Families and caterers cook rice, curry and flatbread an hour or more before the meal, then carry it to another room. The food arrives lukewarm, or the lid slides off on the way. They need an oval insulated casserole dish: one that takes hot food, holds its heat, keeps its lid fastened while carried level, and looks right among polished metal serving ware.

The dish never goes on a stove or into an oven. Food enters at up to 100 °C, and the dish is washed by hand. Two hands carry it by grips at its ends. Sooner or later someone will lift it, full and closed, by the lid's handle, and the lid must not come off. Fastening the lid must not push the dish across the table. Cooling food must not suck the lid down. Whatever food or steam touches must be fit for food contact.

The maker is a general kitchenware factory with moulding, casting, machining, presswork, welding, foaming, polishing and assembly, and has the usual suppliers of glass, rubber, wire goods, plating and fasteners.

| Item | Target or limit |
|---|---|
| Yearly volume | 50,000 |
| Capacity to the brim | at least 5 litres |
| Length, width, height, all included | at most 520 × 340 × 180 mm |
| Empty mass | at most 3.0 kg |
| Heat holding, 5 litres of water at 95 °C, room at 22 °C | at least 60 °C after 3 hours |
| End grips, together | three times the weight with 5 litres, no lasting bend |
| Lift by the lid's handle, closed, with 5 litres | lid stays fastened, nothing bends for good |
| Finger force to fasten or release the lid | at most 30 N |
| Finger room under the lid's handle | at least 22 mm high over 80 mm of length |

# The design

**What the heat and the hands ask for**

Five litres of water store about 20,900 J/K. To fall from 95 to no less than 60 °C in 3 hours in a 22 °C room, the time constant must be at least 10,800 / ln(73/38) = 16,500 s. The whole dish may therefore lose 1.27 W/K.

At an empty mass of 2.5 kg, the filled dish weighs about 7.5 kg. Three times that is about 221 N; I take 225 N, or 112.5 N a grip. A lift by the lid's handle is about 74 N; I take 80 N.

**Foam between two thin skins**

Vacuum insulates best, but a shallow oval has large flat floors. Under 0.1 MPa, a 0.5 mm floor panel of 107 mm half width, taken as round, would see about 0.75 × 0.1 × 107² / 0.5² = 3,400 MPa, so it would collapse onto the liner. Holding it to 200 MPa takes 2.1 mm sheet, and the body's two floors alone, out to the walls, would then weigh about 2.7 kg of the 3 kg allowed.

I choose rigid polyurethane, foamed in place so that it also bonds and backs the skins. It is 16 mm thick in the wall and 13 mm under the middle of the floor. The body then loses about 0.17 m² × 0.03 / 0.015 = 0.34 W/K. With lid and rim I estimate 0.9 W/K. Half the foam in the body would bring that to about 1.24 and leave almost no margin.

Both skins are stainless 304, 0.5 mm outside and 0.4 mm inside. The liner meets the shell only at the rim, which is the main heat bridge. Aluminium would conduct more than ten times as well there.

**Fitting five litres into the outline**

The body is 390 × 290 mm and 100 mm high. Inside, the liner measures 356 × 256 mm and is 81 mm deep, which gives 5.7 litres to the brim after the rounded corner. Five litres stand about 10 mm below the rim, and the lid reaches only 6 mm down.

The shell's floor is raised 5 mm inside a standing ring, so that the dish rests on its border.

**Closing the rims without heat**

Welding the rim after foaming would scorch the foam beside it; welding before foaming would need filling holes in a polished skin. So each rim is hemmed. The liner's flange folds under the shell's, and the lid top's flange folds round that of the lid's under skin. A film of food-safe sealant in each fold keeps wash water out.

Each fold is a round bead 2.2 mm high. In the 0.5 mm lid top its middle line bends at 0.8 mm radius, a strain of 0.25 / 0.8 = 31%. Annealed 304 can take that, but the draw hardens the rims first, so the rolling is to be tried on samples.

**A lid that breathes**

A soft gasket would stop drips, but it would also hold a vacuum. Over the liner's mouth of 0.072 m², 1 kPa of suction pulls the lid down with 72 N. I let the two metal hems rest on each other instead; the lip that the check below asks for needs a vent for the same reason.

A step under the lid enters the liner with about 0.8 mm of play a side. The under skin rises towards its middle, so condensate tends to run out to that step and drip back inside the liner.

**Grips that stay still, catches that move**

An oval lid cannot be twisted shut. Hinged grips that swing over the rim would save pieces, but a snap that needs 310 N mm to open would yield to a downward knock of only 310 / 35 = 9 N on a grip's nose.

So the grips are fixed lugs of 2 mm stainless, riveted to brackets on the shell. A separate spring catch rocks under each lug. Its tongue rides over the lid's bead and drops behind it. The user presses both finger tabs inward at once, so the forces cancel and the dish stays put.

The catch is one stamping of 0.8 mm hard stainless 301. Its spring is the 9 mm wide bridge between its legs, and I estimate that it presses the lid down with 16 N. Shut, the tongue covers about 6 mm of the rim; open, it clears the rim by about 3.5 mm. The lug lies 1.5 mm above the unbent bridge and backs it when the lid is pulled hard.

In the lug, 112.5 N across 86 mm between cheeks gives 112.5 × 86 / 4 / 22 mm³ = 110 MPa, about half of what 304 yields at. A 1.5 mm plate would reach 195 MPa.

**An arch over a hollow**

The lid's handle is a zinc die casting, 166 mm long. Its underside stands 24 mm above the crown at the middle but only about 21 mm at 40 mm from the middle. An oval recess, 8 mm deep, brings that worst place to about 25 mm without making the dish taller. The foam below it is still 8.6 mm thick.

**Making 50,000 a year**

Shell, liner and both lid skins are blanked, drawn and trimmed. The shell's blank is about √(1 + 4 × 100 / 336) = 1.5 times its mean diameter, so one draw suffices, helped by the 22 mm foot radius.

Lugs and catches come from progressive dies, which ask for open bends and flat developments. Brackets are formed to the wall's curve. At 1.5 mm they are three times the shell's thickness, the most I allow for a plain spot weld. Rivets are cold headed, eight to a dish. The handle needs draft, even sections and tapped feet, and is plated after polishing.

Bought parts are two M4 × 8 screws and two bonded seals. The seal's steel ring takes the clamping force, and its silicone lip closes the hole.

**Order of assembly**

1. Spot weld the brackets to the bare shell, then passivate it.
2. Dose the foam, clamp the liner home until it cures, and roll the rim. The brackets end 8.3 mm below the bead, so the roller passes.
3. Place the catches and lugs, insert the rivets from inside and roll their tails outside.
4. Screw the handle to the lid top, dose its foam, clamp on the under skin and roll that rim.
5. Set the lid on with both catches open.

**Check against the brief**

- Volume: not shown. Every piece has a series process, but how many foaming clamps 50,000 dishes a year need has to be worked out from the cure time.
- Capacity: met, 5.7 litres where at least 5 are asked.
- Size: met, 470 × 302 × 162 mm over lugs, rim and handle, within 520 × 340 × 180 mm. The latches may stand out at most 19 mm past the rim on each long side.
- Mass: met as drawn, about 2.5 kg of the 3.0 allowed; the latches, lip, vent and wider brackets must fit into the rest.
- Heat: to be tested; 0.9 W/K would leave about 68 °C after 3 hours.
- End grips: missed as drawn, by my estimate. The bracket should first yield near 170 N a grip. The shell round the outer welds is the weak spot, with local stress estimated at 470 MPa, and relies on the hardness of the drawn wall. Welding softens it just there, towards 210 MPa, so a wider bracket that spreads the load has to be worked out before the test.
- Lift by the handle: missed if a catch was let go too early, as told below; with both catches home, to be tested. The handle itself sees about 78 MPa. With more than about 1.7 kg of food, the bridges bow towards the lugs and the seam opens, by about 0.8 mm once the lugs back them, so liquid can drip.
- Finger force: missed at the worst. I estimate 15 to 20 N normally, but up to 34 N on dry, degreased steel, and up to 55 N if the rim also stands 0.5 mm high. The spring catches must give way to over-centre toggle latches, which add pieces and belong on the long sides, as the lugs leave a hook no room to lift off the bead; lever length for 30 N and hold in a lift have to be worked out.
- Finger room: met, about 25 mm at the worst place of the 80 mm, against 22 mm.
- Suction: to be tested; the seat is not sealed, but water between the hems could hold a little vacuum.
- Carrying without spills: missed. The price of the unsealed seat is that five litres reach the rim at a tilt of about 3 degrees. Hot liquid could then scald the carrier, so the lid's step must become deeper, still clear of the food, and get a silicone lip that seals against the liner even with the seam open, and the lid a sleeved vent clear of the handle. Air then comes in by the vent alone, so food and condensate must not clog it. The step's depth, the lip's hold on the under skin and the vent's place have to be worked out; the vent and the lip's drag are to be tested.
- Dish stays put: met only when both tabs are pressed together; the two toggle levers must be closed together as well. Pressed singly, 20 N beats the full dish's friction of about 0.2 × 74 = 15 N, so levers that close downward, or rubber feet, have to be worked out.
- Food contact: 304 and a food-safe sealant are chosen for it, and the lid's lip and vent sleeve must be fit for it too; migration is to be tested.
- Hot food and hand washing: to be tested on the foam's bond and the hems' sealant, at 100 °C and over repeated washes.
- Looks: polished steel and a gold-plated handle are chosen for it; the buyer has yet to judge them.

One more trade-off: a catch let go too early can stick near the bead's crest and look shut. The full dish could then drop from its lid. A toggle lever should cure this too: short of dead centre it springs back and stands out. Whether friction can hold it there, or it can close with its hook off the bead, is to be tried.

I have yet to put the latches, the lip with its deeper step, the vent and the wider brackets into the model that follows, and all four hold up its release.

design.py (build123d, millimetres) builds the pieces and their assembly, and ends with product, the parts list, where each made piece names the folder of its shop programs. Its other words: bodies: what moves as one, the first standing still; joins: how the copies of a body hold; joints: a tree, each at 0 in the pose drawn; after: joints that move first; holds_by: the pair that keeps a setting, or hand, or load; flexible: thin and springy; stops: copies that meet at the end of a range; order: each copy with the way it comes from, and how far; show: about six seconds of the product at work; set: formed after fitting; comes_out: pulls right out; bends: pressed aside as the other moves; in_place: wound, tied or threaded where it sits; carries: the load of its use; yearly: how many are made in a year; spec: the ratings, loads, sizes and flows of such a product; aside: pushed off its place meanwhile.

FILE: design.py
from math import atan2, degrees, radians, sqrt, tan

from build123d import *


# Body. Ovals are given by how far they stand outside the wall, or by half length and half width.
HALF_LENGTH = 195
HALF_WIDTH = 145
HEIGHT, FOOT_R = 100, 22
OUTER_T, INNER_T = 0.5, 0.4  # sheet of shell and lid top, and of liner and under skin
RIM, FLANGE_R = 6, 2.5
BEAD = 2.2  # each rim is hemmed in a round bead: the body's hangs down, the lid's stands up
HEM, BEAD_FOOT, BEAD_CROWN = 3.5, 2.6, 1.5  # from the edge to the end of the fold, and to both ends of the bead's slope
FOLD = RIM - HEM + 0.3  # where the flat of a hemmed flange ends
HELD = RIM - BEAD / 2  # where the flange inside a hem ends
PANEL, PANEL_RISE, PANEL_SLOPE = -38, 5, 8  # the floor is raised inside a standing ring
FOAM, FLOOR_FOAM = 16, 13  # gaps between shell and liner
LINER_R, MOUTH_R, RING_R = 18, 4, 4
LINER = -OUTER_T - FOAM
LINER_FLOOR = PANEL_RISE + OUTER_T + FLOOR_FOAM
SEAT_Z = HEIGHT - INNER_T  # underside of the liner's flange
OVERRUN = 30  # forms run on this far past the sheet

# Lid, from the underside of its hem
LID_HEM = 2 * OUTER_T + INNER_T
SKIRT, SKIRT_TOP, SKIRT_H = -1, -1.5, 14.5
SKIRT_R, SHOULDER_R = 1, 5
STEP, STEP_Z, STEP_H, STEP_R = -20, 20.5, 2, 1
LAND, LAND_Z = (85, 42), 34.5  # flat crown on which the handle stands
RECESS, RECESS_R = (72, 31), 3
RECESS_DEPTH = 8
PLUG_PLAY, PLUG_DEPTH, PLUG_R = 0.75, 6, 2.5  # the step that centres the lid
PLUG = LINER - INNER_T - PLUG_PLAY
CEILING = [(-26, -PLUG_DEPTH), (-44, 11.5), (-70, 14), (-73, 15), (-100, 16), (-103, 17)]  # crown with two rings

# Handle, from the crown of the lid
HANDLE_LENGTH, HANDLE_WIDTH, HANDLE_FOOT = 166, 22, 10
HANDLE_TOP = [(0, 27.5), (48, 22.5), (68, 14.5), (77, 11.5), (87, 10.5)]
HANDLE_UNDER = [(0, 24), (48, 19), (66, 11.5), (73, 6)]
HANDLE_CORNER, HANDLE_R, GRIP_R, DRAFT = 3.5, 1.5, 1, 1.5
SCREW_X = (HANDLE_LENGTH - HANDLE_FOOT) / 2
SCREW_D, SCREW_L, SCREW_HEAD, SCREW_HEAD_H, SCREW_HOLE = 4, 8, 8, 3.1, 4.5  # ISO 7045 M4 x 0.7
TAP_DRILL, TAP_DEPTH, DRILL_DEPTH = 3.3, 8, 9.1
CORE_D, CORE_Y, CORE_DEPTH, CORE_R = 4.5, 6.5, 8.5, 0.6  # cored holes beside each screw
WASHER_D, WASHER_BORE, WASHER_T = 9, 4.6, 1  # bonded seal: its steel ring takes the screw's clamp, and a silicone lip in its bore seals
FOAM_POCKET_D, FOAM_POCKET_DEPTH = 12, 6

# Lug, bracket and catch, from the catch's pivot, which lies under the lid's bead: x outward, z up.
# The lugs are fixed. Under each a spring catch rocks inward until the knee of its tongue snaps over the bead and presses the lid down
PIVOT_X, PIVOT_Z = 200, 77  # low, so that the hemming roller passes over the bracket
STOP_Z, SWING = 8, 22  # the upper rivet runs in a slot of the catch and stops it both ways
PLATE_T, BEND_R = 2, 2
LUG_Z = 27  # underside of the lug, which backs the tongue when the lid is pulled
LUG_NOSE, LUG_WIDTH = 35, 88
LUG_BEND_Y = LUG_WIDTH / 2 - PLATE_T - BEND_R
LUG_EDGE = RIM + 1  # the lid's rim passes inside it with this play
CHEEK_IN, CHEEK_OUT, CHEEK_NECK, CHEEK_R = -3, 12, 4, 3
CHEEK_HEEL, CHEEK_TIP = (-9, 11), (0, -12.5)
BRACKET_T = 1.5  # three times the shell, the most that a plain spot weld takes
EAR_Y, EAR_R = LUG_WIDTH / 2 - PLATE_T, 4.5  # outside of the bracket's ears, and their corners
CATCH_T, CATCH_R, CATCH_CORNER, SIDE_PLAY = 0.8, 3.2, 1.5, 0.2
LEG_Y = EAR_Y - BRACKET_T - SIDE_PLAY  # outside of the catch's legs
LEG_BEND_Y = LEG_Y - CATCH_T - CATCH_R
BRIDGE_IN, BRIDGE_OUT = 3, 12  # the span from leg to leg is the spring
TONGUE_WIDTH, KNEE_X, CATCH_PRESS = 16, -3, 1.3  # the catch is drawn unbent, its knee this far under the bead's crest
KNEE_DROP, KNEE_SLOPE, LEAD, LEAD_SLOPE = 1.2, 18, 2.9, 42  # behind the knee, and the lead-in before it
KNEE_Z = HEIGHT + BEAD - CATCH_PRESS - PIVOT_Z
BRIDGE_Z = KNEE_Z + KNEE_DROP
TAB_X, TAB_Z, TAB_WIDTH, FLARE, FLARE_SLOPE = 17.5, 3, 30, 5, 35  # the finger tab, and its flared end
RIVET_HEAD, RIVET_HEAD_H, RIVET_R = 6.5, 1.2, 0.6
RIVET_D, RIVET_L = 4.5, CATCH_T + 2 * SIDE_PLAY  # the shoulder on which the catch turns
TAIL_D, TAIL_BORE, GRIP = 3, 2.2, BRACKET_T + PLATE_T  # semi-tubular tail, through ear and cheek
BORE_DEPTH, ROLL_D, ROLL_H = 0.6, 4.6, 0.5  # the bore reaches into the cheek, and its wall is rolled over outside
TAIL_HOLE, PIVOT_HOLE = 3.1, 4.7

UP, DOWN = (Align.CENTER, Align.CENTER, Align.MIN), (Align.CENTER, Align.CENTER, Align.MAX)


def oval(grow):
    return HALF_LENGTH + grow, HALF_WIDTH + grow


def drum(grow, bottom, top):
    with BuildPart() as part:
        with BuildSketch(Plane.XY.offset(bottom)):
            Ellipse(*oval(grow))
        extrude(amount=top - bottom)
    return part.part


def lofted(rows, ruled=True):
    """A solid through ovals, each a half length, a half width and a height."""
    with BuildPart() as part:
        for a, b, z in rows:
            with BuildSketch(Plane.XY.offset(z)):
                Ellipse(a, b)
        loft(ruled=ruled)
    return part.part


def ring(part, grow, z):
    """The oval edge of that size at that height."""
    return min(part.edges().filter_by(lambda e: e.is_closed), key=lambda e: (e @ 0 - Vector(HALF_LENGTH + grow, 0, z)).length)


def hem_line(t, held_t):
    """Middle line of a sheet of thickness t that is folded round a flange of thickness held_t, from the rim's edge on the seat."""
    low, neck, crown = t / 2, 1.5 * t + held_t, BEAD - t / 2
    corners = (-HEM, low), (-low, low), (-low, crown), (-BEAD_CROWN, crown), (-BEAD_FOOT, neck), (-HEM, neck)
    with BuildLine() as line:
        FilletPolyline(*corners, radius=(BEAD - t) / 2 - 0.05)
    return line.line


def hem(seat, way, t, held_t):
    """The hem all round, with its bead standing up from the seat (way 1) or hanging down (way -1)."""
    with BuildPart() as part:
        with BuildSketch(Plane((HALF_LENGTH + RIM, 0, seat), x_dir=(1, 0, 0), z_dir=(0, -way, 0))):
            trace(hem_line(t, held_t).edges(), line_width=t)
        with BuildLine(Plane.XY.offset(seat)):
            EllipticalCenterArc((0, 0), *oval(RIM), arc_size=360)
        sweep(is_frenet=True)
    return part.part


# Each pressing is the solid behind its outer face (t = 0), less the solid behind its inner face (t = its thickness).
def pan(t, top):
    with BuildPart() as part:
        add(drum(-t, t, top))
        add(lofted([(*oval(PANEL + PANEL_SLOPE), t), (*oval(PANEL), t + PANEL_RISE)]), mode=Mode.SUBTRACT)
        fillet(ring(part, 0, t), FOOT_R - t)
        fillet(ring(part, PANEL + PANEL_SLOPE, t), RING_R - t)
        fillet(ring(part, PANEL, t + PANEL_RISE), RING_R + t)
    return part.part


def shell_form(t, flange):
    z = SEAT_Z - OUTER_T + t
    with BuildPart() as part:
        add(pan(t, z))
        add(drum(flange, z, HEIGHT + OVERRUN))
        fillet(ring(part, 0, z), FLANGE_R + t)
    return part.part


def liner_form(t, flange):
    with BuildPart() as part:
        add(drum(LINER - t, LINER_FLOOR + t, SEAT_Z + t))
        add(drum(flange, SEAT_Z + t, HEIGHT + OVERRUN))
        fillet(ring(part, LINER, LINER_FLOOR), LINER_R - t)
        fillet(ring(part, LINER, SEAT_Z), MOUTH_R + t)
    return part.part


def top_form(t, flange):
    step, step_z, crown = STEP - STEP_H - t / 2, STEP_Z + STEP_H - t, LAND_Z - t
    inset = t * tan(atan2(SKIRT_H - LID_HEM, SKIRT - SKIRT_TOP) / 2)  # keeps the leaning skirt at one thickness
    wall = [(SKIRT - inset, LID_HEM - t), (SKIRT_TOP - inset, SKIRT_H - t), (STEP - t / 2, STEP_Z - t), (step, step_z)]
    dome = [(*(a + s * (b - a) for a, b in zip(LAND, oval(step))), crown - s * s * (crown - step_z)) for s in (1, 0.75, 0.5, 0.25, 0)]
    ball = (RECESS[1] ** 2 + RECESS_DEPTH**2) / (2 * RECESS_DEPTH)  # radius of the recess across the lid
    with BuildPart() as recess:
        with BuildSketch(Plane.XZ):
            Ellipse(ball * RECESS[0] / RECESS[1] + t, ball + t)
            split(bisect_by=Plane.XZ, keep=Keep.BOTTOM)
        revolve(axis=Axis.X)
    with BuildPart() as part:
        add(drum(flange, -OVERRUN, LID_HEM - t))
        add(lofted([(*oval(grow), z) for grow, z in wall]))
        add(lofted(dome, ruled=False))
        with Locations((0, 0, LAND_Z - RECESS_DEPTH + ball)):
            add(recess.part, mode=Mode.SUBTRACT)
        for corner, radius in zip(wall, (SKIRT_R + t, SHOULDER_R - t, STEP_R + t, STEP_R + OUTER_T - t)):
            fillet(ring(part, *corner), radius)
        fillet(part.faces().filter_by(Plane.XY).sort_by(Axis.Z)[-1].inner_wires()[0].edges(), RECESS_R - t)
    return part.part


def under_form(t, flange):
    with BuildPart() as part:
        add(drum(PLUG - t, t - PLUG_DEPTH, OUTER_T + t))
        add(drum(flange, OUTER_T + t, LAND_Z + OVERRUN))
        add(lofted([(*oval(grow), z + t) for grow, z in CEILING]), mode=Mode.SUBTRACT)
        fillet(ring(part, PLUG, OUTER_T), PLUG_R + t)
        fillet(ring(part, PLUG, -PLUG_DEPTH), PLUG_R - t)
        for grow, z in CEILING:
            fillet(ring(part, grow, z + t), RING_R)
    return part.part


def make_shell():
    with BuildPart() as part:
        add(shell_form(0, HELD))
        add(shell_form(OUTER_T, 2 * RIM), mode=Mode.SUBTRACT)
    return part.part


def make_liner(flange=None):
    """With flange: not yet hemmed, and standing out that far."""
    with BuildPart() as part:
        add(liner_form(0, flange or FOLD))
        add(liner_form(INNER_T, 2 * RIM), mode=Mode.SUBTRACT)
        if not flange:
            add(hem(HEIGHT, -1, INNER_T, OUTER_T))
    return part.part


def make_body_foam():
    with BuildPart() as part:
        add(pan(OUTER_T, SEAT_Z))
        add(liner_form(0, RIM), mode=Mode.SUBTRACT)
    return part.part


def make_lid_top(flange=None):
    """With flange: not yet hemmed, and standing out that far."""
    with BuildPart() as part:
        add(top_form(0, flange or FOLD))
        add(top_form(OUTER_T, 2 * RIM), mode=Mode.SUBTRACT)
        if not flange:
            add(hem(0, 1, OUTER_T, INNER_T))
        with Locations(Plane.XY.offset(LAND_Z)), GridLocations(2 * SCREW_X, 0, 2, 1):
            Hole(SCREW_HOLE / 2, 2 * OUTER_T)
    return part.part


def make_lid_under():
    with BuildPart() as part:
        add(under_form(0, HELD))
        add(under_form(INNER_T, 2 * RIM), mode=Mode.SUBTRACT)
    return part.part


def foam_room():
    """The room under the lid top, less that of the screws."""
    with BuildPart() as part:
        add(top_form(OUTER_T, RIM))
        add(drum(SKIRT, -PLUG_DEPTH, LAND_Z), mode=Mode.INTERSECT)
        with Locations(Plane.XY.offset(LAND_Z)), GridLocations(2 * SCREW_X, 0, 2, 1):
            Hole(FOAM_POCKET_D / 2, FOAM_POCKET_DEPTH)
    return part.part


def make_lid_foam():
    with BuildPart() as part:
        add(foam_room())
        add(under_form(INNER_T, RIM), mode=Mode.INTERSECT)
    return part.part


def arch(half):
    """All that lies under a symmetric arch, with sides that open downward."""
    x, z = half[-1]
    foot = x + (z + 1) * tan(radians(2 * DRAFT))
    with BuildSketch() as side:
        with BuildLine():
            Spline(*[(-u, v) for u, v in half[:0:-1]], *half)
            Polyline((x, z), (foot, -1), (-foot, -1), (-x, z))
        make_face()
        fillet(side.vertices().group_by(Axis.Y)[-1], 2)
    return side.sketch


def core_pin(d, depth):
    with BuildPart() as part:
        Cone(d / 2, d / 2 - depth * tan(radians(2 * DRAFT)), depth, align=UP)
        fillet(part.edges().sort_by(Axis.Z)[-1], CORE_R)
    return part.part


def make_handle(tapped=True):
    with BuildPart() as part:
        with BuildSketch():
            RectangleRounded(HANDLE_LENGTH, HANDLE_WIDTH, HANDLE_CORNER)
        extrude(amount=HANDLE_TOP[0][1] + 1, taper=DRAFT)
        with BuildSketch(Plane.XZ.offset(-HANDLE_WIDTH)):
            add(arch(HANDLE_TOP))
        extrude(amount=2 * HANDLE_WIDTH, mode=Mode.INTERSECT)
        fillet(part.edges().filter_by(lambda e: e.bounding_box().min.Z > 1), HANDLE_R)
        with BuildSketch(Plane.XZ.offset(-HANDLE_WIDTH)):
            add(arch(HANDLE_UNDER))
        extrude(amount=2 * HANDLE_WIDTH, mode=Mode.SUBTRACT)
        fillet(part.edges(Select.NEW).filter_by(Axis.Y, reverse=True), GRIP_R)
        with GridLocations(2 * SCREW_X, 2 * CORE_Y, 2, 2):
            add(core_pin(CORE_D, CORE_DEPTH), mode=Mode.SUBTRACT)
        if tapped:
            with Locations(-Plane.XY), GridLocations(2 * SCREW_X, 0, 2, 1):
                Hole(SCREW_D / 2, TAP_DEPTH)
                Hole(TAP_DRILL / 2, DRILL_DEPTH)
    return part.part


def lug_plan():
    """The lug's flat top, between its two bends."""
    reach = LUG_NOSE - CHEEK_IN
    with BuildSketch() as plan:
        with Locations((CHEEK_IN, 0)):
            Ellipse(reach, LUG_BEND_Y / sqrt(1 - ((CHEEK_OUT - CHEEK_IN) / reach) ** 2))
        Rectangle(4 * reach, 2 * LUG_BEND_Y, mode=Mode.INTERSECT)
        with Locations((-PIVOT_X, 0)):
            Ellipse(*oval(LUG_EDGE), mode=Mode.SUBTRACT)
        fillet(plan.vertices().group_by(Axis.X)[0], 1)
    return plan.sketch


def vee(inner, outer, top):
    """The V that hangs from a bend at that height."""
    with BuildSketch() as side:
        Polygon((outer, top), (inner, top), (inner, top - CHEEK_NECK), CHEEK_HEEL, CHEEK_TIP, (outer, top - CHEEK_NECK), align=None)
        fillet(side.vertices().filter_by(lambda v: v.Y < top), CHEEK_R)
    return side.sketch


def cheek():
    """A side of the lug, with its rivet holes."""
    with BuildSketch() as side:
        add(vee(CHEEK_IN, CHEEK_OUT, LUG_Z - BEND_R))
        with Locations((0, 0), (0, STOP_Z)):
            Circle(TAIL_HOLE / 2, mode=Mode.SUBTRACT)
    return side.sketch


def leg():
    """A side of the catch, with the pivot hole and the stop slot."""
    play = degrees((PIVOT_HOLE - RIVET_D) / 2 / STOP_Z)
    with BuildSketch() as side:
        add(vee(BRIDGE_IN, BRIDGE_OUT, BRIDGE_Z - CATCH_T / 2 - CATCH_R))
        Circle(PIVOT_HOLE / 2, mode=Mode.SUBTRACT)
        SlotArc(CenterArc((0, 0), STOP_Z, 90 + play, SWING - 2 * play), PIVOT_HOLE, mode=Mode.SUBTRACT)
    return side.sketch


def bent_sides(side, inner, outer, y, radius, t):
    """Two sides of thickness t, each with the bend that turns it down at y."""
    with BuildPart() as part:
        with BuildSketch(Plane.YZ.offset(inner)), Locations((y, side.vertices().sort_by(Axis.Y)[-1].Y)):
            Circle(radius + t)
            Circle(radius, mode=Mode.SUBTRACT)
            Rectangle(OVERRUN, OVERRUN, align=Align.MIN, mode=Mode.INTERSECT)
        extrude(amount=outer - inner)
        with BuildSketch(Plane.XZ.offset(-y - radius - t)):
            add(side)
        extrude(amount=t)
        mirror(about=Plane.XZ)
    return part.part


def make_lug():
    with BuildPart() as part:
        with BuildSketch(Plane.XY.offset(LUG_Z)):
            add(lug_plan())
        extrude(amount=PLATE_T)
        add(bent_sides(cheek(), CHEEK_IN, CHEEK_OUT, LUG_BEND_Y, BEND_R, PLATE_T))
    return part.part


def bracket_form(t):
    """A channel whose floor follows the wall; its sides give the ears."""
    with BuildPart() as part:
        Box(2 * OVERRUN, 2 * (EAR_Y - t), 2 * OVERRUN)
        with Locations((-PIVOT_X, 0, 0)):
            add(drum(t, -HEIGHT, HEIGHT).rotate(Axis.Z, 180), mode=Mode.SUBTRACT)
        fillet(part.edges().group_by(Axis.Z)[1].filter_by(lambda e: e.center().X < 0), BEND_R + BRACKET_T - t)
    return part.part


def make_bracket():
    with BuildPart() as part:
        with BuildSketch(Plane.XZ) as side:
            with Locations((EAR_R, -EAR_R)):
                Rectangle(OVERRUN, STOP_Z + 2 * EAR_R, align=(Align.MAX, Align.MIN))
            fillet(side.vertices().group_by(Axis.X)[-1], EAR_R)
            with Locations((0, 0), (0, STOP_Z)):
                Circle(TAIL_HOLE / 2, mode=Mode.SUBTRACT)
        extrude(amount=EAR_Y, both=True)
        add(bracket_form(0), mode=Mode.INTERSECT)
        add(bracket_form(BRACKET_T), mode=Mode.SUBTRACT)
    return part.part


def catch_line():
    """Corners of the catch's middle line: tip, knee and root of the tongue; top, flare and end of the tab."""
    knee, flare = Vector(KNEE_X, KNEE_Z), Vector(TAB_X, TAB_Z)
    root = Vector(KNEE_X + KNEE_DROP / tan(radians(KNEE_SLOPE)), BRIDGE_Z)
    tip, end = knee + Vector(-LEAD, 0).rotate(Axis.Z, -LEAD_SLOPE), flare + Vector(0, -FLARE).rotate(Axis.Z, FLARE_SLOPE)
    return tip, knee, root, Vector(TAB_X, BRIDGE_Z), flare, end


def make_catch():
    with BuildPart() as part:
        with BuildSketch(Plane.XZ):
            with BuildLine():
                FilletPolyline(*catch_line(), radius=CATCH_R + CATCH_T / 2)
            trace(line_width=CATCH_T)
        extrude(amount=LEG_BEND_Y, both=True)
        with BuildSketch(Plane.XY.offset(-OVERRUN)) as plan:
            for x, length, width in (BRIDGE_IN - OVERRUN, OVERRUN, TONGUE_WIDTH), (BRIDGE_IN, BRIDGE_OUT - BRIDGE_IN, 2 * LEG_Y), (BRIDGE_OUT, OVERRUN, TAB_WIDTH):
                with Locations((x, 0)):
                    Rectangle(length, width, align=(Align.MIN, Align.CENTER))
            fillet(plan.vertices(), CATCH_CORNER)
        extrude(amount=2 * OVERRUN, mode=Mode.INTERSECT)
        tip, *_, end = catch_line()
        for corner, radius in (tip, CATCH_T / 2), (end, CATCH_CORNER):
            fillet(part.edges().filter_by(lambda e: abs(e.length - CATCH_T) < 0.01).sort_by_distance((corner.X, 0, corner.Y))[:2], radius)
        add(bent_sides(leg(), BRIDGE_IN, BRIDGE_OUT, LEG_BEND_Y, CATCH_R, CATCH_T))
    return part.part


def make_rivet(tail=None):
    """Semi-tubular shoulder rivet, from the face that seats on the ear. With tail: not yet set, and that long."""
    with BuildPart() as part:
        Cylinder(RIVET_D / 2, RIVET_L, align=UP)
        with Locations((0, 0, RIVET_L)):
            Cylinder(RIVET_HEAD / 2, RIVET_HEAD_H, align=UP)
        fillet(part.edges().sort_by(Axis.Z)[-1], RIVET_R)
        Cylinder(TAIL_D / 2, tail or GRIP, align=DOWN)
        if not tail:
            with Locations((0, 0, -GRIP)):
                Cylinder(ROLL_D / 2, ROLL_H, align=DOWN)
        with Locations((0, 0, BORE_DEPTH - GRIP)):
            Cylinder(TAIL_BORE / 2, OVERRUN, align=DOWN, mode=Mode.SUBTRACT)
        if not tail:
            fillet(part.faces().sort_by(Axis.Z)[0].edges(), 0.8 * ROLL_H)
    return part.part


def make_screw():
    with BuildPart() as part:
        Cylinder(SCREW_HEAD / 2, SCREW_HEAD_H, align=UP)
        fillet(part.edges().sort_by(Axis.Z)[-1], 1.7)
        Cylinder(SCREW_D / 2, SCREW_L, align=DOWN)
        with Locations((0, 0, SCREW_HEAD_H)), PolarLocations(0, 2, angular_range=180):
            Box(4.4, 1, 4, mode=Mode.SUBTRACT)
    return part.part


def make_washer():
    with BuildPart() as part:
        Cylinder(WASHER_D / 2, WASHER_T, align=UP)
        Hole(WASHER_BORE / 2)
    return part.part


if __name__ == "__main__":
    lid = Location((0, 0, HEIGHT))
    ends = [Rot(0, 0, angle) * Pos(PIVOT_X, 0, PIVOT_Z) for angle in (0, 180)]
    heads = [lid * Pos(x, 0, LAND_Z - OUTER_T - WASHER_T) for x in (SCREW_X, -SCREW_X)]
    rivets = [end * Pos(0, side * (EAR_Y - BRACKET_T), z) * Rot(90 * side, 0, 0) for end in ends for side in (-1, 1) for z in (0, STOP_Z)]
    bracket, lug, catch, rivet, screw, washer = make_bracket(), make_lug(), make_catch(), make_rivet(), make_screw(), make_washer()
    assembly = Compound(children=[
        Location() * make_shell(),  # Shell-1
        Location() * make_body_foam(),  # Body foam-1
        Location() * make_liner(),  # Liner-1
        lid * make_lid_top(),  # Lid top-1
        lid * make_lid_foam(),  # Lid foam-1
        lid * make_lid_under(),  # Lid under skin-1
        lid * Pos(0, 0, LAND_Z) * make_handle(),  # Handle-1
        *[head * washer for head in heads],  # Sealing washer
        *[head * Rot(180, 0, 0) * screw for head in heads],  # Screw
        *[end * bracket for end in ends],  # Bracket
        *[end * lug for end in ends],  # Lug
        *[end * catch for end in ends],  # Catch
        *[place * rivet for place in rivets],  # Rivet
    ])

STEEL = {"material": "stainless steel 304", "finish": "polished stainless steel"}
FOAMED = {"material": "foam", "finish": "#e8dca8 plastic"}
product = {
    "name": "Insulated oval casserole, 5 litres",
    "yearly": 50000,

    "pieces": {
        "Shell": {"folder": "shell", **STEEL},
        "Liner": {"folder": "liner", **STEEL, "set": True},
        "Body foam": {"folder": "body_foam", **FOAMED},
        "Lid top": {"folder": "lid_top", **STEEL, "set": True},
        "Lid under skin": {"folder": "lid_under", **STEEL},
        "Lid foam": {"folder": "lid_foam", **FOAMED},
        "Handle": {"folder": "handle", "material": "zinc", "finish": "gold"},
        "Bracket": {"folder": "bracket", **STEEL},
        "Lug": {"folder": "lug", **STEEL},
        "Catch": {"folder": "catch", "material": "stainless spring steel 301", "finish": "stainless steel", "flexible": True},
        "Rivet": {"folder": "rivet", "material": "stainless steel 304", "finish": "stainless steel", "set": True},
        "Screw": {"bought": "ISO7045 M4x8", "material": "stainless steel 304", "finish": "stainless steel"},
        "Sealing washer": {"bought": "bonded seal M4, 4.6 x 9 x 1, stainless ring with a silicone lip", "material": "stainless steel 304", "finish": "stainless steel", "grams": 0.4},
    },
    "bodies": {
        "dish": ["Shell-1"],
        "lid": ["Lid top-1", "Lid foam-1", "Lid under skin-1", "Handle-1", "Sealing washer-1", "Sealing washer-2", "Screw-1", "Screw-2"],
        "right catch": ["Catch-1"],
        "left catch": ["Catch-2"],
    },

    "joins": [
        # Both rims are hems, folded over a film of food-safe sealant that is left undrawn
        ["Liner-1", "Shell-1", "crimp"],
        ["Lid top-1", "Lid under skin-1", "crimp"],
        # The foam sticks to the skins by itself as it cures, with no glue added
        *[["Body foam-1", skin, "glue"] for skin in ("Shell-1", "Liner-1")],
        *[["Lid foam-1", skin, "glue"] for skin in ("Lid top-1", "Lid under skin-1")],
        *[[f"Screw-{n}", "Handle-1", "glue"] for n in (1, 2)],  # the threads carry the load, and a thread locker keeps them tight
        *[[f"Bracket-{n}", "Shell-1", "weld"] for n in (1, 2)],  # twelve spot welds each, in two rows
        # Each rivet clamps cheek to ear. Its head lies inside, on an anvil between the ears, and its tail is rolled over from outside
        *[[f"Rivet-{n + 1}", f"{piece}-{n // 4 + 1}", "stake"] for n in range(8) for piece in ("Bracket", "Lug")],
    ],
    "joints": [
        {"name": "right lock", "type": "hinge", "on": "dish", "moves": "right catch", "at": [PIVOT_X, 0, PIVOT_Z], "axis": [0, 1, 0], "range": [0, SWING], "holds_by": ["Catch-1", "Lid top-1"]},
        {"name": "left lock", "type": "hinge", "on": "dish", "moves": "left catch", "at": [-PIVOT_X, 0, PIVOT_Z], "axis": [0, -1, 0], "range": [0, SWING], "holds_by": ["Catch-2", "Lid top-1"]},
        # The lid is lifted right off, guided only while its step is in the liner
        {"name": "lift", "type": "slide", "on": "dish", "moves": "lid", "at": [0, 0, HEIGHT], "axis": [0, 0, 1], "range": [0, 120], "comes_out": True, "holds_by": "hand", "after": {"right lock": SWING, "left lock": SWING}},
    ],
    "stops": [
        *[{"joint": "right lock", "at": at, "between": ["Catch-1", "Rivet-2"]} for at in (0, SWING)],
        *[{"joint": "left lock", "at": at, "between": ["Catch-2", "Rivet-6"]} for at in (0, SWING)],
        {"joint": "lift", "at": 0, "between": ["Lid top-1", "Liner-1"]},
    ],
    "bends": [["Catch-1", "Lid top-1"], ["Catch-2", "Lid top-1"]],
    "order": [
        {"put": ["Shell-1"]},
        {"put": ["Bracket-1"], "from": [1, 0, 0], "travel": 40},
        {"put": ["Bracket-2"], "from": [-1, 0, 0], "travel": 40},
        {"put": ["Body foam-1"], "in_place": "poured"},  # each core is dosed as a liquid, and rises only once the next skin is on
        {"put": ["Liner-1"], "from": [0, 0, 1], "travel": 100},
        *[{"put": [f"{piece}-{n}"], "from": [side, 0, 0], "travel": 50} for n, side in ((1, 1), (2, -1)) for piece in ("Catch", "Lug")],
        {"put": ["Rivet-1", "Rivet-2", "Rivet-7", "Rivet-8"], "path": [[0, 9, 0], [0, 0, -30]]},
        {"put": ["Rivet-3", "Rivet-4", "Rivet-5", "Rivet-6"], "path": [[0, -9, 0], [0, 0, -30]]},
        {"group": "lid", "steps": [
            {"put": ["Lid top-1"]},
            {"put": ["Handle-1"], "from": [0, 0, 1], "travel": 30},
            {"put": ["Sealing washer-1", "Sealing washer-2"], "from": [0, 0, -1], "travel": 50},
            {"put": ["Screw-1", "Screw-2"], "from": [0, 0, -1], "travel": 50},
            {"put": ["Lid foam-1"], "in_place": "poured"},
            {"put": ["Lid under skin-1"], "from": [0, 0, -1], "travel": 30},
        ]},
        {"put": ["@lid"], "from": [0, 0, 1], "travel": 40, "aside": {"Catch-1": [10, 0, 0], "Catch-2": [-10, 0, 0]}},  # with both catches open
    ],
    "show": [
        {"move": {"right lock": SWING, "left lock": SWING}, "seconds": 1},
        {"move": {"lift": 120}, "seconds": 2},
        {"move": {"lift": 0}, "seconds": 2},
        {"move": {"right lock": 0, "left lock": 0}, "seconds": 1},
    ],
    "carries": [{"on": ["Liner-1"], "newtons": 55}],  # the food
    "spec": {
        "size": [470, 302, 162],
        "grams": 2500,
        "loads": [  # the lugs together lift three times the filled weight; the locked dish may be lifted by its handle
            *[{"on": lug, "newtons": 112.5, "way": [0, 0, 1], "at": [side * (PIVOT_X + 22), 0, PIVOT_Z + LUG_Z]} for lug, side in (("Lug-1", 1), ("Lug-2", -1))],
            {"on": "Handle-1", "newtons": 80, "way": [0, 0, 1]},
            {"joint": "right lock", "newtons": 60},  # a thumb forcing the catch against its stops
        ],
    },
}
